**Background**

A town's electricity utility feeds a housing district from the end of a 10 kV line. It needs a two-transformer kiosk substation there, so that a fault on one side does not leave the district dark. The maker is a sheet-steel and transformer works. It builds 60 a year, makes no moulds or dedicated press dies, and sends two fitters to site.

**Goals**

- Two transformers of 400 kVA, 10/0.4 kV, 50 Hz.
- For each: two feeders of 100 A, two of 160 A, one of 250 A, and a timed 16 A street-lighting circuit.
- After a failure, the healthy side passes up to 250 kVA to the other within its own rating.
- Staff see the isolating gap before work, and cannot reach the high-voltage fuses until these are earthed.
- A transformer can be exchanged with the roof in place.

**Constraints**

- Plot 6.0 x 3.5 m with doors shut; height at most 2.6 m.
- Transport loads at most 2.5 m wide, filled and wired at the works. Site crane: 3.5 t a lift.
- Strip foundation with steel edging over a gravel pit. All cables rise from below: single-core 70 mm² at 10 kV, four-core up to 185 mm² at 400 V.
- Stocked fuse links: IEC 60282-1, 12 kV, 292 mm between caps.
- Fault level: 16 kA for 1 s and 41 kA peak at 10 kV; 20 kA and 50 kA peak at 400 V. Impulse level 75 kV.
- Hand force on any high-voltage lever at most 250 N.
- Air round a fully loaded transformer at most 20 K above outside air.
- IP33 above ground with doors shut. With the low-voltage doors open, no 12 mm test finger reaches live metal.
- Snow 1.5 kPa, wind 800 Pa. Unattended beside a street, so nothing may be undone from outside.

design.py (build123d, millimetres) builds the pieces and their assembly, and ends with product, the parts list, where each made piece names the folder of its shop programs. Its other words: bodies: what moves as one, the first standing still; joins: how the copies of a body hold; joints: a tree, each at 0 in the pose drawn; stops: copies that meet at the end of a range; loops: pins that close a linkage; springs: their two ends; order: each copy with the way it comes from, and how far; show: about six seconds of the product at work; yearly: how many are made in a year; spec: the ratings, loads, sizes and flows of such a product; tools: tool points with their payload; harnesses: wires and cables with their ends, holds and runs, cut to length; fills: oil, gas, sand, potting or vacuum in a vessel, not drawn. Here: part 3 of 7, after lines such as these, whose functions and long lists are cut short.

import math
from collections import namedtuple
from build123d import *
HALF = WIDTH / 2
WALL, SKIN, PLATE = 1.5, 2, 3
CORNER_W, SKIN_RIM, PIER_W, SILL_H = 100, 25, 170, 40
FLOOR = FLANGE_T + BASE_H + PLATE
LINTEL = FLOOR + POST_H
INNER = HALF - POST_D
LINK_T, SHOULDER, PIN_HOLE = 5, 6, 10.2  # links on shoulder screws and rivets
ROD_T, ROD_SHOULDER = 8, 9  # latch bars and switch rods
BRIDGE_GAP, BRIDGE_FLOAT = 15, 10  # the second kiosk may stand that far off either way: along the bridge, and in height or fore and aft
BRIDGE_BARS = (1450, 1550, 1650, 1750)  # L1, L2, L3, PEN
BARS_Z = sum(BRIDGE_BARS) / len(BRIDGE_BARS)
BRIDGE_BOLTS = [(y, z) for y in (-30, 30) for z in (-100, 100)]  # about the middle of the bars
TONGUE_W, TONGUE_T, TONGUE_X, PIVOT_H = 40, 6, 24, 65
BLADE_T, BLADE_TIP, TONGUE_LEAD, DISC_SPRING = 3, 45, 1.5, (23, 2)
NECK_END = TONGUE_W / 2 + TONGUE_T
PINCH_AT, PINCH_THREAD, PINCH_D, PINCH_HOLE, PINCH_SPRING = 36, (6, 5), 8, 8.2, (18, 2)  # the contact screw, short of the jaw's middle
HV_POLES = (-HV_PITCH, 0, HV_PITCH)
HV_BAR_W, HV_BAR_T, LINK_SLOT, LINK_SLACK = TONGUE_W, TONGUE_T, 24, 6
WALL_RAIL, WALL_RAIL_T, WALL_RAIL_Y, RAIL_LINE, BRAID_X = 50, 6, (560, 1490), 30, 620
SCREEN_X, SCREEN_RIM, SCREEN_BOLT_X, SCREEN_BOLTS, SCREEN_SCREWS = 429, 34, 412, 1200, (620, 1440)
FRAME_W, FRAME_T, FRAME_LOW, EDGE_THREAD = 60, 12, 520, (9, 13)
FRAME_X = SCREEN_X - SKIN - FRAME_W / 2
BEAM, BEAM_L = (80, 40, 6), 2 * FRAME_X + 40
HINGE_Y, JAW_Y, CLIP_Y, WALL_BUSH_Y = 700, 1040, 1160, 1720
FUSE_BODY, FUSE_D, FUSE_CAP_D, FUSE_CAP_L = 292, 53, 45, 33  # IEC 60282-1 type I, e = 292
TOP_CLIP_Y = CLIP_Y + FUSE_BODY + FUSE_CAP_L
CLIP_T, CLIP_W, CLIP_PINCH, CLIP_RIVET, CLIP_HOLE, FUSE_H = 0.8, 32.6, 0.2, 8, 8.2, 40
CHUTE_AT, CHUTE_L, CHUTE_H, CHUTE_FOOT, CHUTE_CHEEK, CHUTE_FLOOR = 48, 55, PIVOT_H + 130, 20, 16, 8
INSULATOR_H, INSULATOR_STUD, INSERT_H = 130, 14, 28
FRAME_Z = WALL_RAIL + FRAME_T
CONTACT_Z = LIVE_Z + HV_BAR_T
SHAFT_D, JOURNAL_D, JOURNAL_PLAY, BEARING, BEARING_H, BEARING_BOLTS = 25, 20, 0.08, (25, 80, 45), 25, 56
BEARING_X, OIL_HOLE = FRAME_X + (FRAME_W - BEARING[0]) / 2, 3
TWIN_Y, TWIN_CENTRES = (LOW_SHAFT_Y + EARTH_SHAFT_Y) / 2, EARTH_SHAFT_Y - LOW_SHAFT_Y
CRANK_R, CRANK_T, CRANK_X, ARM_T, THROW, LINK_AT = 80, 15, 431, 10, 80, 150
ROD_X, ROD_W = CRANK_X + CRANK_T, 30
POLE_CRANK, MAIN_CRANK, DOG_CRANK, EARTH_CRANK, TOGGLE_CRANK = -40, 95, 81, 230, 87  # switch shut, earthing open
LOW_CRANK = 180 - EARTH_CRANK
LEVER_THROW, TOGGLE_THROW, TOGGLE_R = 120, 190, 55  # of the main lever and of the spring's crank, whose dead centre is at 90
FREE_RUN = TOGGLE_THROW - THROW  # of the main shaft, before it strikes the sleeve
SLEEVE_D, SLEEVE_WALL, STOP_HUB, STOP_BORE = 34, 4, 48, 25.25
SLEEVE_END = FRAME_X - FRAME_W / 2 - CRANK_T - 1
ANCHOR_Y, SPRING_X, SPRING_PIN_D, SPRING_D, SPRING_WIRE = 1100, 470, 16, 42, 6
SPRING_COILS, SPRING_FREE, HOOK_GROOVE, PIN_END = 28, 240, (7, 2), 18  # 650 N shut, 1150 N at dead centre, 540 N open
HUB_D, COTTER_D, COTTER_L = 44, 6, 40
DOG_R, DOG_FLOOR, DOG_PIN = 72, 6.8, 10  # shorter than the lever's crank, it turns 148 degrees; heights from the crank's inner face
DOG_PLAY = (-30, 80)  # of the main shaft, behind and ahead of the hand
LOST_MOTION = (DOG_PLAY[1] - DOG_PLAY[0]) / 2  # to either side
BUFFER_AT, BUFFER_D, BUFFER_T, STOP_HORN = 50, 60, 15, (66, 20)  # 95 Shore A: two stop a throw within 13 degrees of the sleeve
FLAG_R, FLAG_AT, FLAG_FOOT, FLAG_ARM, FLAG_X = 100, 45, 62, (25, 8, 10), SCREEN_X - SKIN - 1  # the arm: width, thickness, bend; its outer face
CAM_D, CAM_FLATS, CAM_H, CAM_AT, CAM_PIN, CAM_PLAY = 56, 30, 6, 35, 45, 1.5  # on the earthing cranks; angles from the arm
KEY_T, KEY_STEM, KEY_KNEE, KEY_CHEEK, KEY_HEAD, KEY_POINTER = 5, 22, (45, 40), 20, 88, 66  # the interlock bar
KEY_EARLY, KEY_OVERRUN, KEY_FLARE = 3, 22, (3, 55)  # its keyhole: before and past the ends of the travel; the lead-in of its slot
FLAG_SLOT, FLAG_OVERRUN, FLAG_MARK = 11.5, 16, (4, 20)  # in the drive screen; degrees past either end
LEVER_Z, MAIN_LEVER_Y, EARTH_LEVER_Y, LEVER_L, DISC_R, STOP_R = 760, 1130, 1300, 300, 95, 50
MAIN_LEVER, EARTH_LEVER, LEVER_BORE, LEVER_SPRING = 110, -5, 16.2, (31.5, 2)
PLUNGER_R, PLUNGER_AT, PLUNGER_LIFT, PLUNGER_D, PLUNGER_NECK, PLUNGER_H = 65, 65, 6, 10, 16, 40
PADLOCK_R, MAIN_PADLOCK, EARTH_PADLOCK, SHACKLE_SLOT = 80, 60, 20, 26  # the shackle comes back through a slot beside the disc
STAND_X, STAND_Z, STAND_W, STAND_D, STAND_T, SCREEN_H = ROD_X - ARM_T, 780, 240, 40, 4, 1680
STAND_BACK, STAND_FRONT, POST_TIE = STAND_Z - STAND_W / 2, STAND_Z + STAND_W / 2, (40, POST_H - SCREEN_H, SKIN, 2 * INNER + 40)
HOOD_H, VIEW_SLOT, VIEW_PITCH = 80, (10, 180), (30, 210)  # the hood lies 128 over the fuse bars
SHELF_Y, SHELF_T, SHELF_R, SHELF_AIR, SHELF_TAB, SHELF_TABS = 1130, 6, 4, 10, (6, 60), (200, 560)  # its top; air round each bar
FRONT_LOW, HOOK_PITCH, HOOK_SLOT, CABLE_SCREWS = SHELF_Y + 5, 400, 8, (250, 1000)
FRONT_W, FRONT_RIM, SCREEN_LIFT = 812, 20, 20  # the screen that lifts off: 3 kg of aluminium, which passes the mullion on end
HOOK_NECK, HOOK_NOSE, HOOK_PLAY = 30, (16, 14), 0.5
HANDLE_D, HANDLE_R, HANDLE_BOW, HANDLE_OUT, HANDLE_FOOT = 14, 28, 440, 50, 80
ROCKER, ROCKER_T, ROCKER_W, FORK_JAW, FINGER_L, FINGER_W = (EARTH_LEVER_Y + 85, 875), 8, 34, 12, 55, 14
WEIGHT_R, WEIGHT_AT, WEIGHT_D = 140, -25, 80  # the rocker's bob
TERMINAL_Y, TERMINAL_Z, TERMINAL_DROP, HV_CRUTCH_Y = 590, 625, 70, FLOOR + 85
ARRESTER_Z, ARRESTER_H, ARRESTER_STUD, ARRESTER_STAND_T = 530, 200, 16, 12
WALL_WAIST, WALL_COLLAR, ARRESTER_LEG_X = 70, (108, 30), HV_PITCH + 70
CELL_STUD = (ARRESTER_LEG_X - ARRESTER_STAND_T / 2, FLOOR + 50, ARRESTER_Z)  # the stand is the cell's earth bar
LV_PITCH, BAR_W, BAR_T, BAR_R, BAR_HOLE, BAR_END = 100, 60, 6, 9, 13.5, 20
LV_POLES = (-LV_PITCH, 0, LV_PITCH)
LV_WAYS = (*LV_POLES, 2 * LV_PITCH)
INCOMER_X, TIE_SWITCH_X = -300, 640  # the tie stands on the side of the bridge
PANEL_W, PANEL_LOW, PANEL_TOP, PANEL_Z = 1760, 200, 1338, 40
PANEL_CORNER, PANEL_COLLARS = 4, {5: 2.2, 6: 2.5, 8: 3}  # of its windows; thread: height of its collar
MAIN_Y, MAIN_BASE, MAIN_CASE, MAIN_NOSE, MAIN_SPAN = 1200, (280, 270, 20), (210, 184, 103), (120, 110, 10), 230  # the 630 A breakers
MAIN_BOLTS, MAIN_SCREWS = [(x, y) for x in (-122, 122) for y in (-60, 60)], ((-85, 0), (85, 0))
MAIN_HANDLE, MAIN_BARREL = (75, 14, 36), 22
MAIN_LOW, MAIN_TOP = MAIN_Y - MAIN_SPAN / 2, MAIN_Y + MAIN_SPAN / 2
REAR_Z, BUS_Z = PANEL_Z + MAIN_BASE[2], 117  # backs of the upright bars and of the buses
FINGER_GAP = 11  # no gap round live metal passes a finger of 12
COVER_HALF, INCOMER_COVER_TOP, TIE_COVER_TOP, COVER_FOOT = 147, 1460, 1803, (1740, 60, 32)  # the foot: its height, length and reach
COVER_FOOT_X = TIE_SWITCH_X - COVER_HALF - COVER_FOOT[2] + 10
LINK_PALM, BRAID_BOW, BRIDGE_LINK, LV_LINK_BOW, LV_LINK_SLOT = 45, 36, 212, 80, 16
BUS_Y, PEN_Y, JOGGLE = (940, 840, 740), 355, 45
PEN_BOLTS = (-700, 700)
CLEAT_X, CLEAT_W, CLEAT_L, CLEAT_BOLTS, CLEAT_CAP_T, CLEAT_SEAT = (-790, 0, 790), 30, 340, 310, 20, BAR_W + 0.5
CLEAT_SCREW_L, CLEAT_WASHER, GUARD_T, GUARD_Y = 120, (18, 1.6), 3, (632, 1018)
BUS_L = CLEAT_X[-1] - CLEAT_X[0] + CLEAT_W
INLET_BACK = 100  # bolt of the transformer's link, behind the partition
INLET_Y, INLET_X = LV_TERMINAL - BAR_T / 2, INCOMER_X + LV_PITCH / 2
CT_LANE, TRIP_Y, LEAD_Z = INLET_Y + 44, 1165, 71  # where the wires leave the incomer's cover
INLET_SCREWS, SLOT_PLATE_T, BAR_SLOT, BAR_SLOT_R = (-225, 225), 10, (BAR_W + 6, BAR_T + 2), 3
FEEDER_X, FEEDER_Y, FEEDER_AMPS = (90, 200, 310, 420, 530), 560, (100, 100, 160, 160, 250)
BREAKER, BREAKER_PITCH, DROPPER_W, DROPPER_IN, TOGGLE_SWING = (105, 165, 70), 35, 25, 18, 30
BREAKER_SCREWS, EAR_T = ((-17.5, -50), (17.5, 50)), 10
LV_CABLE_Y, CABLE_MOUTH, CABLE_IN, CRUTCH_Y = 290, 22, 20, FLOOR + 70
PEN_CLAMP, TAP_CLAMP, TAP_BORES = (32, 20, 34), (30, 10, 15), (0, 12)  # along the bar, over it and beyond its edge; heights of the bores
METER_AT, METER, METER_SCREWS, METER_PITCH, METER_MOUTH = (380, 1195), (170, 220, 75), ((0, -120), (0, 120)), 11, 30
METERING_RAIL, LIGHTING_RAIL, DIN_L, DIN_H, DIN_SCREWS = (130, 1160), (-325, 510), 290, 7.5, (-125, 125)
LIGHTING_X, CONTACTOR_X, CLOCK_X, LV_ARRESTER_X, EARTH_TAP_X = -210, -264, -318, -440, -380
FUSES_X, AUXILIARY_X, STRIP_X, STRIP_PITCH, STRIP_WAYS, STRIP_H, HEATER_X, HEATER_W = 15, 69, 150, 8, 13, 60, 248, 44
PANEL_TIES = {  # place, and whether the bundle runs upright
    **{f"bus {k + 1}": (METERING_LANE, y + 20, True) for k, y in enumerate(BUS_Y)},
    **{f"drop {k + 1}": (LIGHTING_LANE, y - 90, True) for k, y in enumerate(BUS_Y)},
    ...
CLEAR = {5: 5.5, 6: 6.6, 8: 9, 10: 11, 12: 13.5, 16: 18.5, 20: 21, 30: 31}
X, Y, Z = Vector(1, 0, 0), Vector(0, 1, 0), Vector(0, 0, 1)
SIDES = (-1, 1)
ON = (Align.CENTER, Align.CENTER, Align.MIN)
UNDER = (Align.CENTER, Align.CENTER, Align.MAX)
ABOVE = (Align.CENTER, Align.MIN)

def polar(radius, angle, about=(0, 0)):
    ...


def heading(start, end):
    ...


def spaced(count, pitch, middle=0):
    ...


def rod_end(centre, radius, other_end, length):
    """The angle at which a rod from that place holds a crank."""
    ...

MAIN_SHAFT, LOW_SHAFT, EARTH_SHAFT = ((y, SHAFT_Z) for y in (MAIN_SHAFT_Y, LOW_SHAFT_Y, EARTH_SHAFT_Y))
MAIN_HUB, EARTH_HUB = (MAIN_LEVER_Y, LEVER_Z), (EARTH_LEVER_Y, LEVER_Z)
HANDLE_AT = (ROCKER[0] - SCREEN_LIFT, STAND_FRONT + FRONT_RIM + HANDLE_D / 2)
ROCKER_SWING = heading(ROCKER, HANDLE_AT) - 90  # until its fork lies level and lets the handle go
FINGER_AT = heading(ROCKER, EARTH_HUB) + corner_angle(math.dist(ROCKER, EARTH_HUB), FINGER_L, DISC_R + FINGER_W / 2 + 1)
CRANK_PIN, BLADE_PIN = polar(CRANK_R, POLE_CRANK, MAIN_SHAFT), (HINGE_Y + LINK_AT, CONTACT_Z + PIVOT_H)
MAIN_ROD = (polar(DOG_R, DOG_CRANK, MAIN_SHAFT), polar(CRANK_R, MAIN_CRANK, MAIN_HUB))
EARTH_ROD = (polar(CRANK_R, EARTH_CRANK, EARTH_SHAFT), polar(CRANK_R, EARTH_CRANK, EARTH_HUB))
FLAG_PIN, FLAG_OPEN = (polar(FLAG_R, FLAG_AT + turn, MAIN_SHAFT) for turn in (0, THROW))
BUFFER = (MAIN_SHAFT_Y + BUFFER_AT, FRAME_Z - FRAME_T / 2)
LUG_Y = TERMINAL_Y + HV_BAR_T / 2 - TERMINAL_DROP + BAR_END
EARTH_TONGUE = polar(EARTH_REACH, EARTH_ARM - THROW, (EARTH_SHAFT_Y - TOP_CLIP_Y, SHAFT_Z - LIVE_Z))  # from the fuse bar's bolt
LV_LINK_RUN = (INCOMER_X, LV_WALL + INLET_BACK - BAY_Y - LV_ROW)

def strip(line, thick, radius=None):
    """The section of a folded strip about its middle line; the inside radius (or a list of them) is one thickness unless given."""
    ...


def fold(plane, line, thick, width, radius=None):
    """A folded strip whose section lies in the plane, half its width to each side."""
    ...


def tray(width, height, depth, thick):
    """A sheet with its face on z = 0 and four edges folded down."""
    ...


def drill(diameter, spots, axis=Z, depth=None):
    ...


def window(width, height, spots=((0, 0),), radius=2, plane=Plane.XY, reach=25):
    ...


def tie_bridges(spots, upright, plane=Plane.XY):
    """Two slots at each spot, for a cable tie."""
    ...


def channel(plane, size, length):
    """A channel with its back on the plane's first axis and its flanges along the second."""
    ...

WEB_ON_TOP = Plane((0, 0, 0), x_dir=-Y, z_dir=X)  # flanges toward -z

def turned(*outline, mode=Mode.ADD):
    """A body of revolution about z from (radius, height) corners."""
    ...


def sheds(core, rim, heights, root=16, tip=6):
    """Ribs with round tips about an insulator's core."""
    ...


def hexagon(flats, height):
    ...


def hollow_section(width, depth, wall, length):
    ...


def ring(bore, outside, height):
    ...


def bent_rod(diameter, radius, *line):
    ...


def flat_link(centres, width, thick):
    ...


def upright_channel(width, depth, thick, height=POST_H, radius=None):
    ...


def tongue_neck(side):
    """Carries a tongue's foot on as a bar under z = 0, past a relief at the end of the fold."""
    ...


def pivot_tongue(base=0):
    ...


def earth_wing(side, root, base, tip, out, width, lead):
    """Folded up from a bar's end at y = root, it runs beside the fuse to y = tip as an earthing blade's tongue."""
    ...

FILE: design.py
def make_buffer():
    with BuildPart() as part:
        Cylinder(BUFFER_D / 2, BUFFER_T)
        Box(FRAME_T, FRAME_T, BUFFER_T, mode=Mode.SUBTRACT)
    return part.part


def make_insulator_beam():
    with BuildPart() as part:
        channel(WEB_ON_TOP, BEAM, BEAM_L)
        drill(16, [(x, 0) for x in HV_POLES])
    return part.part


def make_post_insulator():
    with BuildPart() as part:
        turned((0, 0), (38, 0), (38, 12), (29, 20), (29, INSULATOR_H), (0, INSULATOR_H))
        sheds(58, 86, [36, 60, 84, 108], 14)
        Cylinder(8, INSULATOR_STUD, align=UNDER)
        drill(12, [(0, 0, INSULATOR_H)], depth=INSERT_H)
    return part.part


def make_terminal_bar():
    """From the blade's pivot over the arrester to the cable's lug."""
    level, mid, out = TERMINAL_Y + HV_BAR_T / 2 - HINGE_Y, -HV_BAR_T / 2, TERMINAL_Z - CONTACT_Z
    with BuildPart() as part:
        pivot_tongue(-HV_BAR_T)
        tongue_neck(-1)
        fold(Plane.YZ, [(-NECK_END, mid), (level, mid), (level, out), (level - TERMINAL_DROP, out)], HV_BAR_T, HV_BAR_W, BAR_R)
        drill(BAR_HOLE, [(0, LUG_Y - HINGE_Y)])
        drill(BAR_HOLE, [(0, level, ARRESTER_Z - CONTACT_Z)], Y)
    return part.part


def tongued_bar(lead):
    """From the upper clip to the wall bushing. Its wing runs down beside the fuse as the earthing switch's tongue."""
    centres, (level, out) = WALL_BUSH_Y - TOP_CLIP_Y, EARTH_TONGUE
    with BuildPart() as part:
        with Locations((0, centres / 2)):
            Box(HV_BAR_W, centres + 2 * BAR_END, HV_BAR_T, align=ON)
        earth_wing(1, 0, 0, level - TONGUE_W / 2, out, TONGUE_W, lead)
        drill(BAR_HOLE, [(0, 0), (0, centres)])
    return part.part


def make_fuse_bar():
    return tongued_bar(TONGUE_LEAD)


def make_arc_chute():
    """The blade's tip draws the arc between two cheeks, whose gas blows it out. The slot's floor lies 15 degrees of the sleeve past the shut blade."""
    slot, heel = TONGUE_T / 2 + BLADE_T + 1, -TONGUE_X - 12
    with BuildPart() as part:
        with BuildSketch(Plane.XZ.shift_origin((TONGUE_X, 0, 0))) as section:
            Polygon((heel, 0), (CHUTE_CHEEK, 0), (CHUTE_CHEEK, CHUTE_H), (-CHUTE_CHEEK, CHUTE_H), (-CHUTE_CHEEK, CHUTE_FOOT), (heel, CHUTE_FOOT), align=None)
            fillet(section.vertices().group_by(Axis.Y)[1].sort_by(Axis.X)[-1], slot)
            SlotCenterPoint((0, CHUTE_H), (0, CHUTE_FLOOR + slot), 2 * slot, mode=Mode.SUBTRACT)
            Polygon((-slot, CHUTE_H - 12), (slot, CHUTE_H - 12), (slot + 3, CHUTE_H), (-slot - 3, CHUTE_H), align=None, mode=Mode.SUBTRACT)
        extrude(amount=CHUTE_L / 2, both=True)
        Hole(3)
    return part.part


def fuse_clip(hole):
    """A lyre of spring strip round the fuse's cap, with flared lips."""
    radius, mid = (FUSE_CAP_D + CLIP_T) / 2, CLIP_T / 2
    waist = radius / math.cos(math.radians(30)) - CLIP_PINCH
    neck, throat = polar(16, 240, (waist, FUSE_H)), polar(16, 120, (waist, FUSE_H))
    half = [(neck[0], mid), neck, (waist, FUSE_H), throat, polar(12, 60, throat)]
    with BuildPart() as part:
        fold(Plane.XZ, [(-x, z) for x, z in half[::-1]] + half, CLIP_T, CLIP_W, [2.4, FUSE_CAP_D / 2, 2.4, 2.4, 2.4, 2.4, FUSE_CAP_D / 2, 2.4])
        drill(hole, [(0, 0)], depth=5)
    return part.part


def make_lower_clip():
    return fuse_clip(CLIP_HOLE)


def make_upper_clip():
    return fuse_clip(BAR_HOLE)


def make_hv_fuse():
    with BuildPart() as part:
        Cylinder(FUSE_CAP_D / 2, FUSE_BODY + 2 * FUSE_CAP_L)
        chamfer(part.edges().filter_by(GeomType.CIRCLE), 1)
        Cylinder(FUSE_D / 2, FUSE_BODY)
    return part.part


def make_arrester():
    with BuildPart() as part:
        Cylinder(26, ARRESTER_H, align=ON)
        sheds(52, 100, [40, 80, 120, 160], 12, 4)
        Cylinder(6, ARRESTER_STUD, align=UNDER)
        drill(12, [(0, 0, ARRESTER_H)], depth=INSERT_H)
    return part.part


def make_arrester_stand():
    edge, top, height = ARRESTER_LEG_X, -ARRESTER_STAND_T / 2, TERMINAL_Y - ARRESTER_H - FLOOR
    with BuildPart() as part:
        fold(Plane.XY, [(-edge, -height), (-edge, top), (edge, top), (edge, -height)], ARRESTER_STAND_T, 60, 15)
        drill(12, [(x, 0) for x in HV_POLES], Y)
        drill(12, [(0, CELL_STUD[1] - FLOOR - height)], X)
    return part.part


SHAFT_SHOULDER, PINNED_X, DOG_X = BEARING_X - BEARING[0] / 2 - 0.5, CRANK_X + CRANK_T / 2, CRANK_X + DOG_PIN
MAIN_SHAFT_ENDS, EARTH_SHAFT_ENDS = (-ROD_X, DOG_X + DOG_PIN), (-SPRING_X, ROD_X)


def switch_shaft(ends, cotters):
    """Along z, located by its shoulders; cotters: the place and the angle of each cross pin."""
    with BuildPart() as part:
        with Locations((0, 0, ends[0])):
            Cylinder((JOURNAL_D - JOURNAL_PLAY) / 2, ends[1] - ends[0], align=ON)
        chamfer(part.edges().filter_by(GeomType.CIRCLE), 1)
        Cylinder(SHAFT_D / 2, 2 * SHAFT_SHOULDER)
        for z, angle in cotters.items():
            drill(COTTER_D, [(0, 0, z)], Vector(polar(1, angle)))
    return part.part


STOP_CRANK = heading(MAIN_SHAFT, BUFFER) - THROW / 2
HORN_SPREAD = THROW / 2 + math.degrees(math.asin((BUFFER_D + STOP_HORN[1]) / 2 / math.dist(MAIN_SHAFT, BUFFER)))
MAIN_COTTERS = {DOG_X: DOG_CRANK + 90 - sum(DOG_PLAY) / 2, -PINNED_X: TOGGLE_CRANK - 90,
                **{s * (SLEEVE_END + DOG_PIN): STOP_CRANK - FREE_RUN / 2 for s in SIDES}}
EARTH_COTTERS = {PINNED_X: CAM_PIN}  # from the crank's arm


def make_main_shaft():
    return switch_shaft(MAIN_SHAFT_ENDS, MAIN_COTTERS)


def make_earthing_shaft():
    return switch_shaft(EARTH_SHAFT_ENDS, EARTH_COTTERS)


def bearing_block(length, bores, bolts):
    with BuildPart() as part:
        Box(BEARING[0], length, BEARING[2], align=ON)
        drill(JOURNAL_D, [(0, y, BEARING_H) for y in bores], X)
        drill(OIL_HOLE, [(0, y, BEARING[2]) for y in bores], depth=BEARING[2] - BEARING_H)
        drill(CLEAR[8], [(0, y) for y in bolts])
    return part.part


SHAFT_BEARING = (BEARING[1], [0], spaced(2, BEARING_BOLTS))
TWIN_BEARING = (TWIN_CENTRES + 2 * JOURNAL_D, spaced(2, TWIN_CENTRES), spaced(2, TWIN_CENTRES - BEARING_BOLTS))


def make_shaft_bearing():
    return bearing_block(*SHAFT_BEARING)


def make_twin_bearing():
    """Carries both earthing shafts."""
    return bearing_block(*TWIN_BEARING)


def crank(reach, thick, bore, hub, width=28):
    with BuildSketch(mode=Mode.PRIVATE) as outline:
        Circle(hub / 2)
        SlotCenterPoint((reach / 2, 0), (reach, 0), width)
    extrude(outline.sketch, amount=thick / 2, both=True)
    Hole(bore / 2)


def make_blade_sleeve():
    """Carries the pole cranks, and turns loose on the main shaft in its two stop cranks."""
    return ring(SLEEVE_D - 2 * SLEEVE_WALL, SLEEVE_D, 2 * SLEEVE_END)


def make_pole_crank():
    with BuildPart() as part:
        crank(CRANK_R, ARM_T, SLEEVE_D + 0.3, SLEEVE_D + 20)
        drill(8, [(CRANK_R, 0)])
    return part.part


def cam_outline():
    with BuildSketch(mode=Mode.PRIVATE) as cam:
        Circle(CAM_D / 2)
        Rectangle(CAM_D, CAM_FLATS, rotation=CAM_AT, mode=Mode.INTERSECT)
    return cam.sketch


def cammed_crank(relief):
    with BuildPart() as part:
        extrude(cam_outline(), amount=CRANK_T / 2, both=True)
        with BuildSketch(Plane.XY.offset(CRANK_T / 2)):
            SlotCenterPoint((CRANK_R / 2, 0), (CRANK_R, 0), 28)
        extrude(amount=relief - CRANK_T)
        Hole(JOURNAL_D / 2)
        drill(8, [(CRANK_R, 0)])
        drill(COTTER_D, [(0, 0)], Vector(polar(1, CAM_PIN)))
    return part.part


def make_drive_crank():
    """Its hub is a cam with two flats, and its arm passes over the interlock bar."""
    return cammed_crank(CAM_H)


def dogs(middle, play):
    """Cuts a hub's outer face away so that a cross pin has that play to either side of the middle."""
    with BuildSketch(Plane.XY.offset(DOG_FLOOR - CRANK_T / 2), mode=Mode.PRIVATE) as room:
        for s in SIDES:
            Rectangle(2 * HUB_D, COTTER_D, rotation=middle + s * play)
            Polygon((0, 0), *[polar(s * HUB_D, middle + turn) for turn in (-play, 0, play)], align=None)
    extrude(room.sketch, amount=CRANK_T, mode=Mode.SUBTRACT)


def make_dog_crank():
    """Turns on the shaft and drives its cross pin by two dogs; past dead centre the spring runs the pin ahead, and the buffers stop it short of the far dog.
    Where the blades stick, the hand goes on to push the sleeve through 8 degrees, or the lever stays short of its padlock."""
    with BuildPart() as part:
        crank(DOG_R, CRANK_T, JOURNAL_D, HUB_D)
        drill(8, [(DOG_R, 0)])
        dogs(90, LOST_MOTION)
    return part.part


def horned_hub():
    reach, width = STOP_HORN
    with BuildPart() as part:
        with BuildSketch():
            Circle(STOP_HUB / 2)
            for s in SIDES:
                SlotCenterPoint(polar(reach / 2, s * HORN_SPREAD), polar(reach, s * HORN_SPREAD), width)
        extrude(amount=CRANK_T / 2, both=True)
        Hole(STOP_BORE / 2)
    return part.part


def make_stop_crank():
    """The main shaft's pin strikes its dogs 20 degrees past dead centre; one horn lands on the buffer when the switch shuts, the other when it opens."""
    with BuildPart() as part:
        add(horned_hub())
        dogs(0, FREE_RUN / 2)
    return part.part


FLAG_ROOT = polar(FLAG_FOOT, STOP_CRANK + HORN_SPREAD, MAIN_SHAFT)


def make_flag_arm():
    """Welded onto a horn of the stop crank, it reaches over the bearing and carries the interlock bar's pin through the drive screen."""
    (width, thick, bend), reach = FLAG_ARM, math.dist(FLAG_ROOT, FLAG_PIN)
    with BuildPart() as part:
        fold(Plane.XZ, [(0, SLEEVE_END + CRANK_T - FLAG_X), (0, -thick / 2), (reach + width / 2, -thick / 2)], thick, width, bend)
        drill(8, [(reach, 0)])
    return part.part


def make_interlock_bar():
    """Moves with the blades, and points to shut or open. Its slot holds the lower earthing crank by the flats until the blades are open;
    turned in the eye, that crank keeps them so."""
    shut, wide = (math.dist(pin, LOW_SHAFT) for pin in (FLAG_PIN, FLAG_OPEN))
    foot, half, (flare, lead) = shut - KEY_OVERRUN, CAM_FLATS / 2 + CAM_PLAY, KEY_FLARE
    eye = [(wide + (KEY_OVERRUN - KEY_EARLY) / 2, 0), (wide + KEY_OVERRUN, 0)]
    with BuildPart() as part:
        with BuildSketch():
            Circle(KEY_STEM / 2)
            add(strip([(0, 0), KEY_KNEE, (foot - CAM_D / 2, 0)], KEY_STEM))  # bowed round the dog crank
            SlotCenterPoint(((foot - KEY_CHEEK + wide) / 2, 0), (wide, 0), 2 * (half + KEY_CHEEK))
            SlotCenterPoint(*eye, KEY_HEAD)
            Polygon((wide - KEY_HEAD / 2, 0), (wide + KEY_HEAD / 2, 0), (wide, KEY_POINTER), align=None)
            SlotCenterPoint(*eye, CAM_D + 2 * CAM_PLAY, mode=Mode.SUBTRACT)
            edge = [(foot - CAM_D / 2, half), (wide - lead, half), (wide - CAM_D / 2, half + flare), (wide, half + flare)]
            Polygon(*[(x, -y) for x, y in edge], *edge[::-1], align=None, mode=Mode.SUBTRACT)
        extrude(amount=KEY_T / 2, both=True)
        Hole(PIN_HOLE / 2)
    return part.part


def make_toggle_crank():
    """Carries the spring's pin."""
    with BuildPart() as part:
        crank(TOGGLE_R, CRANK_T, JOURNAL_D, HUB_D, SPRING_PIN_D + 20)
        drill(SPRING_PIN_D + 0.1, [(TOGGLE_R, 0)])
        drill(COTTER_D, [(0, 0)], Y)
    return part.part


TOGGLE_PIN_L, ANCHOR_PIN_L = SPRING_X - CRANK_X, SPRING_X - FRAME_X + 10


def spring_pin(length):
    """The spring's hook lies in the groove at z = 0."""
    r, half, root = SPRING_PIN_D / 2, HOOK_GROOVE[0] / 2, SPRING_PIN_D / 2 - HOOK_GROOVE[1]
    with BuildPart() as part:
        turned((0, -PIN_END), (r, -PIN_END), (r, -half), (root, -half), (root, half), (r, half), (r, length), (0, length))
        chamfer(part.edges().sort_by(Axis.Z)[0], 1)
    return part.part


def make_toggle_pin():
    return spring_pin(TOGGLE_PIN_L)


def make_anchor_pin():
    return spring_pin(ANCHOR_PIN_L)


TOGGLE_PIN, ANCHOR_PIN = polar(TOGGLE_R, TOGGLE_CRANK, MAIN_SHAFT), (ANCHOR_Y, FRAME_Z + SPRING_PIN_D / 2)
HOOK_EYE = (SPRING_PIN_D + SPRING_WIRE) / 2 - HOOK_GROOVE[1]
SPRING_L = math.dist(TOGGLE_PIN, ANCHOR_PIN) + 2 * HOOK_EYE


def make_toggle_spring():
    """Throws the shaft from dead centre: 18 Nm as it strikes the sleeve, 25 where the hand leaves off, and 30 or more as the contacts part or shut; they ask 15."""
    with BuildPart() as part:
        add(ring(SPRING_D - 2 * SPRING_WIRE, SPRING_D, SPRING_L))
        drill(SPRING_PIN_D, [(0, 0, HOOK_EYE), (0, 0, SPRING_L - HOOK_EYE)], Y)  # where its hooks go round the pins
    return part.part


def make_pole_link():
    return flat_link(math.dist(CRANK_PIN, BLADE_PIN), 30, LINK_T)


def dog_turn(lever):
    """Of the dog crank, at that angle of the main lever."""
    return rod_end(MAIN_SHAFT, DOG_R, polar(CRANK_R, MAIN_CRANK + lever, MAIN_HUB), math.dist(*MAIN_ROD)) - DOG_CRANK


def make_main_rod():
    """Hollowed where it comes to lie beside the shaft's end."""
    near, far = polar(DOG_R, DOG_CRANK + dog_turn(LEVER_THROW), MAIN_SHAFT), polar(CRANK_R, MAIN_CRANK + LEVER_THROW, MAIN_HUB)
    with BuildPart() as part:
        add(flat_link(math.dist(*MAIN_ROD), ROD_W, ROD_T))
        drill(JOURNAL_D + 6, [polar(DOG_R, heading(near, MAIN_SHAFT) - heading(near, far))])
    return part.part


def make_earthing_rod():
    """The lower crank's pin rides in the slot of its upright leg, so that the two shafts turn against each other."""
    down = 180 - heading(*EARTH_ROD)
    ends = (TWIN_CENTRES - 2 * CRANK_R - 3, TWIN_CENTRES - 2 * polar(CRANK_R, LOW_CRANK)[0] + 3)
    with BuildPart() as part:
        with BuildSketch():
            SlotCenterPoint((math.dist(*EARTH_ROD) / 2, 0), (0, 0), ROD_W)
            SlotCenterPoint(polar(ends[1] / 2, down), (0, 0), ROD_W + PIN_HOLE)
            SlotCenterPoint(polar(sum(ends) / 2, down), polar(ends[1], down), PIN_HOLE, mode=Mode.SUBTRACT)
        extrude(amount=ROD_T / 2, both=True)
        drill(PIN_HOLE, [(0, 0), (math.dist(*EARTH_ROD), 0)])
    return part.part


def hand_lever(arm, pin, notch, throw, padlock):
    """Either lever's disc turns only while the other's notch faces it."""
    with BuildPart() as part:
        with BuildSketch():
            Circle(DISC_R)
            SlotCenterPoint(polar(LEVER_L / 2, arm), polar(LEVER_L, arm), 30)
            with Locations(polar(EARTH_LEVER_Y - MAIN_LEVER_Y, notch)):
                Circle(DISC_R + 1, mode=Mode.SUBTRACT)
            with BuildLine(mode=Mode.PRIVATE):
                travel = CenterArc((0, 0), STOP_R, 270 - max(throw, 0), abs(throw))
            SlotArc(travel, PIN_HOLE, mode=Mode.SUBTRACT)
        extrude(amount=ARM_T / 2, both=True)
        Hole(LEVER_BORE / 2)
        drill(8, [polar(CRANK_R, pin), polar(LEVER_L, arm)])
        drill(PIN_HOLE, [polar(PADLOCK_R, padlock), polar(PADLOCK_R, padlock - throw)])  # padlock, in either position
    return part.part


def make_main_lever():
    return hand_lever(MAIN_LEVER, MAIN_CRANK, -LEVER_THROW, LEVER_THROW, MAIN_PADLOCK)


def make_earthing_lever():
    """A second notch faces the rocker's finger only when the earthing switch is shut."""
    with BuildPart() as part:
        add(hand_lever(EARTH_LEVER, EARTH_CRANK, 180, -THROW, EARTH_PADLOCK))
        drill(PLUNGER_NECK, [polar(PLUNGER_R, PLUNGER_AT)])
        pivot, sunk = polar(math.dist(EARTH_HUB, ROCKER), heading(EARTH_HUB, ROCKER) + THROW), FINGER_AT + THROW - ROCKER_SWING
        with BuildSketch():
            with BuildLine(mode=Mode.PRIVATE):
                swing = CenterArc(pivot, FINGER_L, sunk, 2 * ROCKER_SWING)
            SlotArc(swing, FINGER_W + 1)
            SlotCenterPoint(polar(FINGER_L / 2, sunk, pivot), pivot, FINGER_W + 1)
        extrude(amount=ARM_T, both=True, mode=Mode.SUBTRACT)
    return part.part

def make_interlock_rocker():
    """The fork holds the front screen down by its handle until the finger can sink into the earthing lever; sunk, it locks that lever.
    It swings freely, and its bob keeps the finger sunk until the screen's weight lies in the fork again."""
    fork, reach = heading(ROCKER, HANDLE_AT), HANDLE_AT[1] - ROCKER[1]
    with BuildPart() as part:
        with BuildSketch():
            Circle(ROCKER_W / 2)
            SlotCenterPoint(polar(FINGER_L / 2, FINGER_AT), (0, 0), FINGER_W)
            SlotCenterPoint(polar(WEIGHT_R / 2, WEIGHT_AT), (0, 0), FINGER_W)
            with Locations(polar(WEIGHT_R, WEIGHT_AT)):
                Circle(WEIGHT_D / 2)
            with Locations(Rot(Z=fork - 90)):
                Rectangle(ROCKER_W, reach + FORK_JAW + HANDLE_D / 2, align=ABOVE)
                with Locations((0, reach + FORK_JAW)):
                    SlotCenterToCenter(2 * FORK_JAW + 2, HANDLE_D + 0.4, rotation=90, mode=Mode.SUBTRACT)
                    Polygon((0, -HANDLE_D / 2), (HANDLE_D, HANDLE_D / 2), (-HANDLE_D, HANDLE_D / 2), align=None, mode=Mode.SUBTRACT)  # lead-in
        extrude(amount=ROCKER_T)
        Hole(PIN_HOLE / 2)
    return part.part


def make_plunger_body():
    """Takes the key that the LV incomer gives up only when it is locked off, and keeps it until the earthing switch is open again."""
    with BuildPart() as part:
        hexagon(27, 8)
        turned((0, -ARM_T), (PLUNGER_NECK / 2, -ARM_T), (PLUNGER_NECK / 2, 0), (13, 0), (13, PLUNGER_H), (0, PLUNGER_H))
        Hole(PLUNGER_D / 2 + 0.05)
    return part.part


def make_plunger_pin():
    tip, r = STAND_X - STAND_T - ROD_X, PLUNGER_D / 2
    with BuildPart() as part:
        turned((0, tip), (r - 0.5, tip), (r, tip + 0.5), (r, PLUNGER_H), (9, PLUNGER_H), (9, PLUNGER_H + 6), (0, PLUNGER_H + 6))
        with Locations(Plane.XZ.shift_origin((0, 0, PLUNGER_H + 17))):  # the key's bow
            Cylinder(14, 4)
    return part.part


def make_lever_grip():
    with BuildPart() as part:
        turned((0, -9), (4, -9), (4, 0), (9, 0), (9, 12), (13, 55), (13, 80), (0, 80))
        fillet(part.edges().sort_by(Axis.Z)[-1], 8)
    return part.part


SCREEN_Y, SCREEN_TOP = FLOOR + SCREEN_H / 2, FLOOR + SCREEN_H
FRONT_H = SCREEN_TOP - SCREEN_LIFT - FRONT_LOW
FRONT_Y = FRONT_LOW + FRONT_H / 2


def cell_post(up):
    """The side screen is screwed to its flange at +x, and the front screens go on the other; up: which way z runs."""
    front, narrow, wide, high = Plane.YZ.offset(-STAND_W / 2), SKIN / 2 + HOOK_PLAY, HOOK_SLOT / 2, HOOK_NECK + SCREEN_LIFT + STAND_T
    half = [(narrow, 0), (wide, up * (wide - narrow)), (wide, up * high)]
    with BuildPart() as part:
        upright_channel(STAND_W, STAND_D, STAND_T, SCREEN_H)
        drill(5, [(STAND_W / 2, STAND_X - SCREEN_BOLT_X, z) for z in spaced(2, SCREEN_BOLTS)], X, STAND_T)
        drill(5, [(-STAND_W / 2, STAND_X - SCREEN_BOLT_X, up * (y - SCREEN_Y)) for y in CABLE_SCREWS], X, STAND_T)
        with BuildSketch(front):  # wide where a hook enters, and narrow where it comes to rest
            with Locations(*[(STAND_X - (FRONT_W - SKIN) / 2, up * (y - HOOK_NECK / 2 - SCREEN_Y)) for y in spaced(2, HOOK_PITCH, FRONT_Y)]):
                Polygon(*(half + [(-u, v) for u, v in half[::-1]])[::up], align=None)
        extrude(amount=STAND_T, mode=Mode.SUBTRACT)
    return part.part


def make_screen_post():
    return cell_post(-1)


def make_drive_post():
    hubs = {MAIN_HUB: MAIN_PADLOCK, EARTH_HUB: EARTH_PADLOCK}
    holes = {
        12.5: hubs,
        10: [polar(STOP_R, 270, hub) for hub in hubs],
        PLUNGER_D + 0.5: [polar(PLUNGER_R, PLUNGER_AT, EARTH_HUB)],
        PINCH_HOLE: [ROCKER],
        PIN_HOLE: [polar(PADLOCK_R, angle, hub) for hub, angle in hubs.items()],
    }
    with BuildPart() as part:
        add(cell_post(1))
        for d, spots in holes.items():
            drill(d, [(STAND_Z - out, 0, up - SCREEN_Y) for up, out in spots], Y)
        with BuildSketch(Plane((STAND_Z, 0, -SCREEN_Y), x_dir=Z, z_dir=-Y)):
            for hub, angle in hubs.items():
                with Locations(polar(DISC_R + SHACKLE_SLOT / 2, angle, hub)):
                    SlotOverall(SHACKLE_SLOT, 11, rotation=angle)
        extrude(amount=-STAND_T, mode=Mode.SUBTRACT)
    return part.part


def make_post_tie():
    """Runs from header to header over both posts."""
    return hollow_section(*POST_TIE)


def cell_screen(side):
    """Runs from the partition to the post, and is screwed to the post and the switch's frame. Its face is on x = 0."""
    face, rim, front, edge = -side * SKIN / 2, -side * SCREEN_RIM, STAND_BACK - SKIN / 2, (SCREEN_H - SKIN) / 2
    flat = STAND_BACK - 2 * SKIN
    with BuildPart() as part:
        fold(Plane.XY.offset(flat / 2), [(x, SCREEN_Y + s * edge) for x, s in ((rim, -1), (face, -1), (face, 1), (rim, 1))], SKIN, flat)
        fold(Plane.XZ.offset(-SCREEN_Y), [(face, 0), (face, front), (rim, front)], SKIN, SCREEN_H - 4 * SKIN)
        window(WALL_RAIL + 2, 2 * WALL_RAIL + 2, [(y - RAIL_LINE + WALL_RAIL / 2, 0) for y in WALL_RAIL_Y], 1, Plane.YZ)
        window(SHELF_T + 0.5, SHELF_TAB[1] + 1, [(SHELF_Y - SHELF_T / 2 + 0.25, z) for z in SHELF_TABS], 0.5, Plane.YZ)
        drill(JOURNAL_D + 4, [(0, *at) for at in (MAIN_SHAFT, LOW_SHAFT, EARTH_SHAFT, *[ANCHOR_PIN] * (side < 0))], X)
        drill(CLEAR[5], [(0, y, FRAME_Z - FRAME_T / 2) for y in SCREEN_SCREWS], X)
        drill(CLEAR[5], [(side * (SCREEN_BOLT_X - SCREEN_X), y) for y in spaced(2, SCREEN_BOLTS, SCREEN_Y)])
    return part.part


def make_side_screen():
    return cell_screen(-1)


def make_drive_screen():
    """Slotted for the interlock bar's pin. The bar points to a stroke while the blades are shut, and to a round hole when they are open."""
    ways, reach = [heading(pin, LOW_SHAFT) for pin in (FLAG_PIN, FLAG_OPEN)], math.dist(FLAG_OPEN, LOW_SHAFT)
    marks = [polar(KEY_POINTER + FLAG_MARK[1] / 2 + 3, angle + 90, polar(reach, angle, pin)) for angle, pin in zip(ways, (FLAG_PIN, FLAG_OPEN))]
    with BuildPart() as part:
        add(cell_screen(1))
        with BuildSketch(Plane.YZ):
            with BuildLine(mode=Mode.PRIVATE):
                travel = CenterArc(MAIN_SHAFT, FLAG_R, FLAG_AT - FLAG_OVERRUN, THROW + 2 * FLAG_OVERRUN)
            SlotArc(travel, FLAG_SLOT)
            with Locations(marks[0]):
                Rectangle(*FLAG_MARK, rotation=ways[0])
            with Locations(marks[1]):
                Circle(FLAG_SLOT / 2)
        extrude(amount=-SKIN, mode=Mode.SUBTRACT)
    return part.part


def view_slots(plane, middle, columns, rows):
    """No finger passes them."""
    with BuildSketch(plane, mode=Mode.PRIVATE) as slots:
        with Locations(middle):
            with GridLocations(*VIEW_PITCH, columns, rows):
                Rectangle(*VIEW_SLOT)
    extrude(slots.sketch, amount=SKIN, both=True, mode=Mode.SUBTRACT)


def make_cell_hood():
    """Closes the cell from the partition to the posts' tie. Its slots let an arc's gas out upward."""
    edge, top, front = SCREEN_X - WALL / 2, HOOD_H - WALL / 2, STAND_FRONT - (POST_TIE[0] + WALL) / 2
    flat = front - 1.5 * WALL
    with BuildPart() as part:
        fold(Plane.XY.offset(flat / 2), [(-edge, 2), (-edge, top), (edge, top), (edge, 2)], WALL, flat)
        fold(Plane.YZ, [(top, 0), (top, front), (2, front)], WALL, 2 * SCREEN_X - 4 * WALL)
        view_slots(Plane.XZ.offset(-top), (0, STAND_BACK - 100), 22, 2)
    return part.part


def make_fuse_shelf():
    """Parts the fuses from the blades and the cable, which stay live. Its tabs lie in the side screens; y runs toward the partition."""
    half, front, forward = SCREEN_X - SKIN - SHELF_R, STAND_BACK - 3 * SKIN, (Align.CENTER, Align.MAX)
    with BuildPart() as part:
        with BuildSketch() as outline:
            with Locations((0, -FRAME_Z - SHELF_R)):
                Rectangle(2 * half, front - FRAME_Z - SHELF_R, align=forward)
            with Locations((0, -2)):
                Rectangle(2 * FRAME_X - FRAME_W - 1, FRAME_Z + SHELF_R, align=forward)
            with Locations(*[(0, -z) for z in SHELF_TABS]):
                Rectangle(2 * (SCREEN_X + SHELF_TAB[0]), SHELF_TAB[1])
            with Locations(*[(x, 0) for x in HV_POLES]):
                Rectangle(HV_BAR_W + 2 * SHELF_AIR, CONTACT_Z + SHELF_AIR, align=forward, mode=Mode.SUBTRACT)
            fillet(outline.vertices(), SHELF_R)
        extrude(amount=SHELF_T)
    return part.part


def make_post_plate():
    """Closes the post's hollow beside the shelf, over the main lever's nut."""
    with BuildPart() as part:
        with BuildSketch() as outline:
            Rectangle(STAND_W - 2 * STAND_T, STAND_D - STAND_T, align=ABOVE)
            fillet(outline.vertices().group_by(Axis.Y)[0], STAND_T + 1)
        extrude(amount=PLATE / 2, both=True)
    return part.part


def make_cable_screen():
    """Stays screwed on in front of the blades and the cable; its top runs in over the shelf. The open gap is seen through its slots."""
    low, top, mid = FLOOR + SKIN / 2, SHELF_Y + SKIN / 2, SKIN / 2
    with BuildPart() as part:
        fold(Plane.YZ, [(low, -SKIN_RIM), (low, mid), (top, mid), (top, -STAND_W - SKIN_RIM)], SKIN, 2 * (STAND_X - STAND_D - 2))
        with Locations((0, (low + top) / 2)):
            Box(2 * (STAND_X - 2 * STAND_T), top - low - 10 * SKIN, SKIN, align=ON)
        drill(CLEAR[5], [(s * SCREEN_BOLT_X, y) for s in SIDES for y in CABLE_SCREWS])
        view_slots(Plane.XY, (0, JAW_Y - 80), 22, 1)
    return part.part


def make_front_screen():
    """Hangs in front of the fuses on four hooks in the posts, left bare to earth it."""
    (drop, nose), throat = HOOK_NOSE, STAND_T + HOOK_PLAY
    with BuildPart() as part:
        tray(FRONT_W, FRONT_H, FRONT_RIM, SKIN)
        with BuildSketch(*[Plane.YZ.offset(x) for x in spaced(2, FRONT_W - SKIN)]):
            with Locations(*[(y - HOOK_NECK / 2, -FRONT_RIM) for y in spaced(2, HOOK_PITCH)]):
                Polygon((0, 0), (0, -throat), (-drop / 2, -throat), (-drop, -throat - 3), (-drop, -throat - nose),
                        (HOOK_NECK, -throat - nose), (HOOK_NECK, 0), align=None)
        extrude(amount=SKIN / 2, both=True)
        view_slots(Plane.XY, (0, HANDLE_AT[0] - FRONT_Y), 22, 2)
    return part.part


HANDLE_ROOT = HANDLE_BOW / 2 + HANDLE_OUT
SCREEN_HANDLE = (HANDLE_D, HANDLE_R, (-HANDLE_ROOT - HANDLE_FOOT, 0, 0), (-HANDLE_ROOT, 0, 0), (-HANDLE_BOW / 2, 0, HANDLE_OUT),
                 (HANDLE_BOW / 2, 0, HANDLE_OUT), (HANDLE_ROOT, 0, 0), (ROD_X, 0, 0))


def make_screen_handle():
    """Its long end lies in the rocker's fork."""
    return bent_rod(*SCREEN_HANDLE)


# LV board

PANEL_WINDOWS = {  # size: places
    (40, 100): [(x, PEN_Y - BAR_W + 5) for x in FEEDER_X],  # behind the PEN bus's clamps
    (40, 50): [(EARTH_TAP_X, PEN_Y + BAR_W / 2 + 10)],
}
PANEL_THREADS = {
    5: [*[(x + u, FEEDER_Y + v) for x in FEEDER_X for u, v in BREAKER_SCREWS], *[(METER_AT[0] + u, METER_AT[1] + v) for u, v in METER_SCREWS],
        *[(x + u, y) for x, y in (METERING_RAIL, LIGHTING_RAIL) for u in DIN_SCREWS]],
    6: [*[(x + u, MAIN_Y + v) for x in (-TIE_SWITCH_X, INCOMER_X, TIE_SWITCH_X) for u, v in MAIN_BOLTS], *[(x, y) for x in CLEAT_X for y in spaced(2, CLEAT_BOLTS, BUS_Y[1])]],
    8: [(x, PEN_Y) for x in PEN_BOLTS],
}


def make_mounting_panel():
    """Its threads lie in drawn collars."""
    low, top, face = PANEL_LOW + PLATE / 2, PANEL_TOP - PLATE / 2, PANEL_Z - PLATE / 2
    with BuildPart() as part:
        fold(Plane.YZ, [(low, 0), (low, face), (top, face), (top, 0)], PLATE, PANEL_W)
        for size, spots in PANEL_WINDOWS.items():
            window(*size, spots, PANEL_CORNER, reach=PANEL_Z)
        for upright in (True, False):
            tie_bridges([tie[:2] for tie in PANEL_TIES.values() if tie[2] == upright], upright, Plane.XY.offset(PANEL_Z))
        for size, spots in PANEL_THREADS.items():
            with Locations(*[(x, y, PANEL_Z - PLATE) for x, y in spots]):
                Cylinder((size + PLATE) / 2, PANEL_COLLARS[size], align=UNDER)
            drill(size, spots)
    return part.part


def make_inlet_plate():
    with BuildPart() as part:
        Box(480, 70, SLOT_PLATE_T, align=ON)
        window(*BAR_SLOT, [(x - LV_PITCH / 2, 0) for x in LV_WAYS], BAR_SLOT_R)
        drill(CLEAR[5], [(x, 0) for x in INLET_SCREWS])
    return part.part


MAIN_FACE, MAIN_PIVOT = MAIN_CASE[2] + MAIN_NOSE[2], MAIN_CASE[2] - 5


def make_tie_breaker():
    """Its spreaders take bars at the board's pitch, between phase barriers."""
    terminals = [(x, y, MAIN_BASE[2]) for x in LV_POLES for y in spaced(2, MAIN_SPAN)]
    with BuildPart() as part:
        Box(*MAIN_BASE, align=ON)
        Box(*MAIN_CASE, align=ON)
        Box(*MAIN_NOSE[:2], MAIN_FACE, align=ON)
        with GridLocations(LV_PITCH, 0, 2, 1):
            Box(3, MAIN_BASE[1], MAIN_CASE[2] - 20, align=ON)
        with Locations((0, 0, MAIN_PIVOT)):
            Box(MAIN_HANDLE[2] + 0.2, 2 * MAIN_BARREL, MAIN_BARREL, align=ON, mode=Mode.SUBTRACT)
            Cylinder(MAIN_BARREL + 0.1, MAIN_HANDLE[2] + 0.2, rotation=(0, 90, 0), mode=Mode.SUBTRACT)
        with Locations(*[(x, 6, MAIN_FACE) for x in spaced(2, MAIN_HANDLE[2] + 6)]):  # a padlock through these lugs holds the handle off
            Box(3, 18, 22, align=ON)
        drill(8, [(0, 6, MAIN_FACE + 13)], X)
        drill(12, terminals, depth=MAIN_BASE[2] - 2)
        drill(5, [(x, y, MAIN_CASE[2]) for x, y in MAIN_SCREWS], depth=8)
        drill(CLEAR[6], MAIN_BOLTS)
    return part.part


def make_incomer_breaker():
    with BuildPart() as part:
        add(make_tie_breaker())
        with Locations((42, -35, MAIN_FACE)):  # the lock whose key frees the earthing lever
            Cylinder(11, 6, align=ON)
            Box(2, 8, 16, mode=Mode.SUBTRACT)
        drill(5, [(MAIN_CASE[0] / 2, TRIP_Y - MAIN_Y, z - PANEL_Z) for z in spaced(2, STRIP_PITCH, LEAD_Z)], X, 10)  # C1 and C2 of the shunt trip
    return part.part


def make_main_toggle():
    with BuildPart() as part:
        Cylinder(MAIN_BARREL, MAIN_HANDLE[2])
        Box(*MAIN_HANDLE, align=(Align.MIN, Align.CENTER, Align.CENTER))
    return part.part


COVER_FACE, COVER_LOW, COVER_FLAT = PANEL_Z + MAIN_CASE[2] + GUARD_T / 2, GUARD_Y[1] + 1, COVER_HALF - 1.5 * GUARD_T


def breaker_cover(span, sides, top):
    """Stands on the bus guard, over a main breaker and its bars. Its sides reach back to the panel and, above that, to the partition, as its top does."""
    high = top - 1.5 * GUARD_T
    fold(Plane.YZ.offset(sum(span) / 2), [(COVER_LOW, COVER_FACE), (top, COVER_FACE), (top, 1)], GUARD_T, abs(span[1] - span[0]))
    for s in sides:
        fold(Plane.XZ.offset(-(COVER_LOW + high) / 2), [(0, COVER_FACE), (s * COVER_HALF, COVER_FACE), (s * COVER_HALF, PANEL_Z + 1)], GUARD_T, high - COVER_LOW)
        with Locations((s * COVER_HALF, PANEL_TOP + 2, FINGER_GAP)):
            Box(GUARD_T, high - PANEL_TOP - 2, 2 * PANEL_Z, align=(Align.CENTER, Align.MIN, Align.MIN))
    window(MAIN_NOSE[0] + 3, MAIN_NOSE[1] + 3, [(0, MAIN_Y)], plane=Plane.XY.offset(COVER_FACE))
    drill(CLEAR[5], [(x, MAIN_Y + y) for x, y in MAIN_SCREWS])


def make_incomer_cover():
    with BuildPart() as part:
        breaker_cover((-COVER_FLAT, COVER_FLAT), SIDES, INCOMER_COVER_TOP)
        with BuildSketch(Plane.YZ.offset(COVER_HALF)):  # for the wires of the shunt trip and the current transformers
            for y in (TRIP_Y, CT_LANE):
                SlotCenterPoint((y, 0), (y, LEAD_Z + 3), FINGER_GAP + 0.5)
        extrude(amount=GUARD_T, both=True, mode=Mode.SUBTRACT)
    return part.part


def make_right_tie_cover():
    """Runs on over the bridge's bars to the wall, is closed underneath beside the bus guard, and has a foot on the partition."""
    level, length, reach = COVER_FOOT
    guard, lip, wall = (x - TIE_SWITCH_X for x in (PANEL_W / 2 + 2, INNER + PLATE / 2, HALF - PLATE - FINGER_GAP))
    bottom = COVER_LOW - 1.5 * GUARD_T
    with BuildPart() as part:
        breaker_cover((-COVER_FLAT, wall), [-1], TIE_COVER_TOP)
        fold(Plane.YZ.offset((guard + wall) / 2), [(MAIN_Y, COVER_FACE), (bottom, COVER_FACE), (bottom, 1)], GUARD_T, wall - guard)
        fold(Plane.XZ.offset(-level), [(-COVER_HALF, PANEL_Z), (-COVER_HALF, GUARD_T / 2), (-COVER_HALF - reach, GUARD_T / 2)], GUARD_T, length)
        window(PLATE + 6, 2 * SKIN_RIM, [(lip, 0)], plane=Plane.XZ, reach=LINTEL)  # round the jamb's lip
        window(12, 16 + 2 * BRIDGE_FLOAT, [(wall, BARS_Z + z) for y, z in BRIDGE_BOLTS if y < 0], plane=Plane.XY.offset(COVER_FACE))  # round the bridge's bolts
        drill(CLEAR[5], [(COVER_FOOT_X - TIE_SWITCH_X, level)])
    return part.part


def make_left_tie_cover():
    with BuildPart() as part:
        add(make_right_tie_cover())
        mirror(about=Plane.YZ, mode=Mode.REPLACE)
    return part.part


def bowed_link(centres, ends, bow, radii, step=0):
    """A bow between two flat palms."""
    mid = BAR_T / 2
    fold(Plane.XZ, [(-ends, mid), (LINK_PALM, mid), (centres / 2, mid + bow), (centres - LINK_PALM, mid + step), (centres + ends, mid + step)], BAR_T, BAR_W, radii)


def make_lv_link():
    """A solid bar, which a fault's 1.5 kN a metre sways by less than 2. Its bow keeps its growth off the bushing, and its slot takes up where the transformer stands."""
    centres = math.hypot(*LV_LINK_RUN)
    with BuildPart() as part:
        bowed_link(centres, BAR_W / 2, LV_LINK_BOW, 2 * BAR_R)
        Hole(CLEAR[20] / 2)
        with BuildSketch():
            SlotCenterPoint((centres, 0), (centres + LV_LINK_SLOT / 2, 0), BAR_HOLE)
        extrude(amount=BAR_T, mode=Mode.SUBTRACT)
    return part.part


def make_bridge_link():
    """A braid, which takes up where the second kiosk stands, and the bar's growth."""
    with BuildPart() as part:
        bowed_link(BRIDGE_LINK, BAR_END, -BRAID_BOW, [20, 40, 20], BAR_T)
        drill(BAR_HOLE, [(0, 0), (BRIDGE_LINK, 0)])
    return part.part


REAR_MID, LAP_MID, PEN_MID = REAR_Z + BAR_T / 2, BUS_Z - BAR_T / 2, PANEL_Z + 1.5 * BAR_T


def inlet_bar(down_to, layer):
    """Comes through the partition on y = 0 and turns down."""
    with BuildPart() as part:
        fold(Plane.YZ, [(0, -INLET_BACK - BAR_END), (0, layer), (down_to - INLET_Y - BAR_END, layer)], BAR_T, BAR_W, BAR_R)
        drill(BAR_HOLE, [(0, 0, -INLET_BACK)], Y)
    return part.part


def make_phase_inlet():
    with BuildPart() as part:
        add(inlet_bar(MAIN_TOP, REAR_MID))
        drill(BAR_HOLE, [(0, MAIN_TOP - INLET_Y)])
    return part.part


def make_neutral_inlet():
    return inlet_bar(PEN_Y, PEN_MID)


def bus_tap(reach, layer=REAR_MID, width=BAR_W, bolted=True):
    """Lies behind a bus on y = 0, steps back behind the other buses and runs on to y = reach."""
    with BuildPart() as part:
        fold(Plane.YZ, [(-BAR_END, LAP_MID), (JOGGLE, LAP_MID), (JOGGLE, layer), (reach + BAR_END * bolted, layer)], BAR_T, width, BAR_R)
        if bolted:
            drill(BAR_HOLE, [(0, reach)])
    return part.part


def make_l1_tap():
    return bus_tap(MAIN_LOW - BUS_Y[0])


def make_l2_tap():
    return bus_tap(MAIN_LOW - BUS_Y[1])


def make_l3_tap():
    return bus_tap(MAIN_LOW - BUS_Y[2])


def make_neutral_riser():
    with BuildPart() as part:
        add(bus_tap(BRIDGE_BARS[3] - PEN_Y + BAR_END, PEN_MID, bolted=False))
        drill(BAR_HOLE, [(0, 0)])
    return part.part


def dropper(phase):
    return bus_tap(BUS_Y[phase] - FEEDER_Y - BREAKER[1] / 2 + DROPPER_IN, width=DROPPER_W, bolted=False)


def make_l1_dropper():
    return dropper(0)


def make_l2_dropper():
    return dropper(1)


def make_l3_dropper():
    return dropper(2)


def bridge_riser(phase):
    with BuildPart() as part:
        add(bus_tap(BRIDGE_BARS[phase] - MAIN_TOP))
        drill(BAR_HOLE, [(0, 0)])
    return part.part


def make_l1_riser():
    return bridge_riser(0)


def make_l2_riser():
    return bridge_riser(1)


def make_l3_riser():
    return bridge_riser(2)


def bus(length):
    with BuildPart() as part:
        Box(length, BAR_W, BAR_T, align=ON)
    return part.part


def make_phase_bus():
    return bus(BUS_L)


def make_pen_bus():
    with BuildPart() as part:
        add(bus(PANEL_W))
        drill(CLEAR[8], [(x, 0) for x in PEN_BOLTS])
    return part.part


def bar_clamp(size, height):
    """Astride the edge y = 0 of a bar that lies on z = 0, toward -y."""
    width, over, beyond = size
    with Locations((0, (beyond - over) / 2, -5)):
        Box(width, over + beyond, height + 5, align=ON)
    Box(width, over, BAR_T, align=(Align.CENTER, Align.MAX, Align.MIN), mode=Mode.SUBTRACT)


def screw_sockets(flats, height, spots):
    with BuildSketch(Plane.XY.offset(height), mode=Mode.PRIVATE) as keys:
        with Locations(*spots):
            RegularPolygon(flats / 2, 6, major_radius=False)
    extrude(keys.sketch, amount=-flats, mode=Mode.SUBTRACT)


def make_pen_clamp():
    with BuildPart() as part:
        bar_clamp(PEN_CLAMP, 32)
        drill(CABLE_MOUTH, [(0, PEN_CLAMP[2], CABLE_MOUTH / 2)], Y, CABLE_IN)
        screw_sockets(6, 32, [(0, -PEN_CLAMP[1] / 2), (0, PEN_CLAMP[2] / 2)])
    return part.part


def make_tap_clamp():
    with BuildPart() as part:
        bar_clamp(TAP_CLAMP, 24)
        drill(7.5, [(s * TAP_CLAMP[0] / 2, TAP_CLAMP[2] / 2, z) for s in SIDES for z in TAP_BORES], X, 12)
        screw_sockets(3, 24, [(0, -TAP_CLAMP[1] / 2), *[(s * TAP_CLAMP[0] / 4, TAP_CLAMP[2] / 2) for s in SIDES]])
    return part.part


def make_bus_cleat():
    height = BUS_Z + BAR_T - PANEL_Z
    with BuildPart() as part:
        Box(CLEAT_W, CLEAT_L, height, align=ON)
        with Locations(*[(0, y - BUS_Y[1], height) for y in BUS_Y]):
            Box(CLEAT_W, CLEAT_SEAT, BAR_T, align=UNDER, mode=Mode.SUBTRACT)
        drill(CLEAR[6], [(0, s * CLEAT_BOLTS / 2) for s in SIDES])
    return part.part
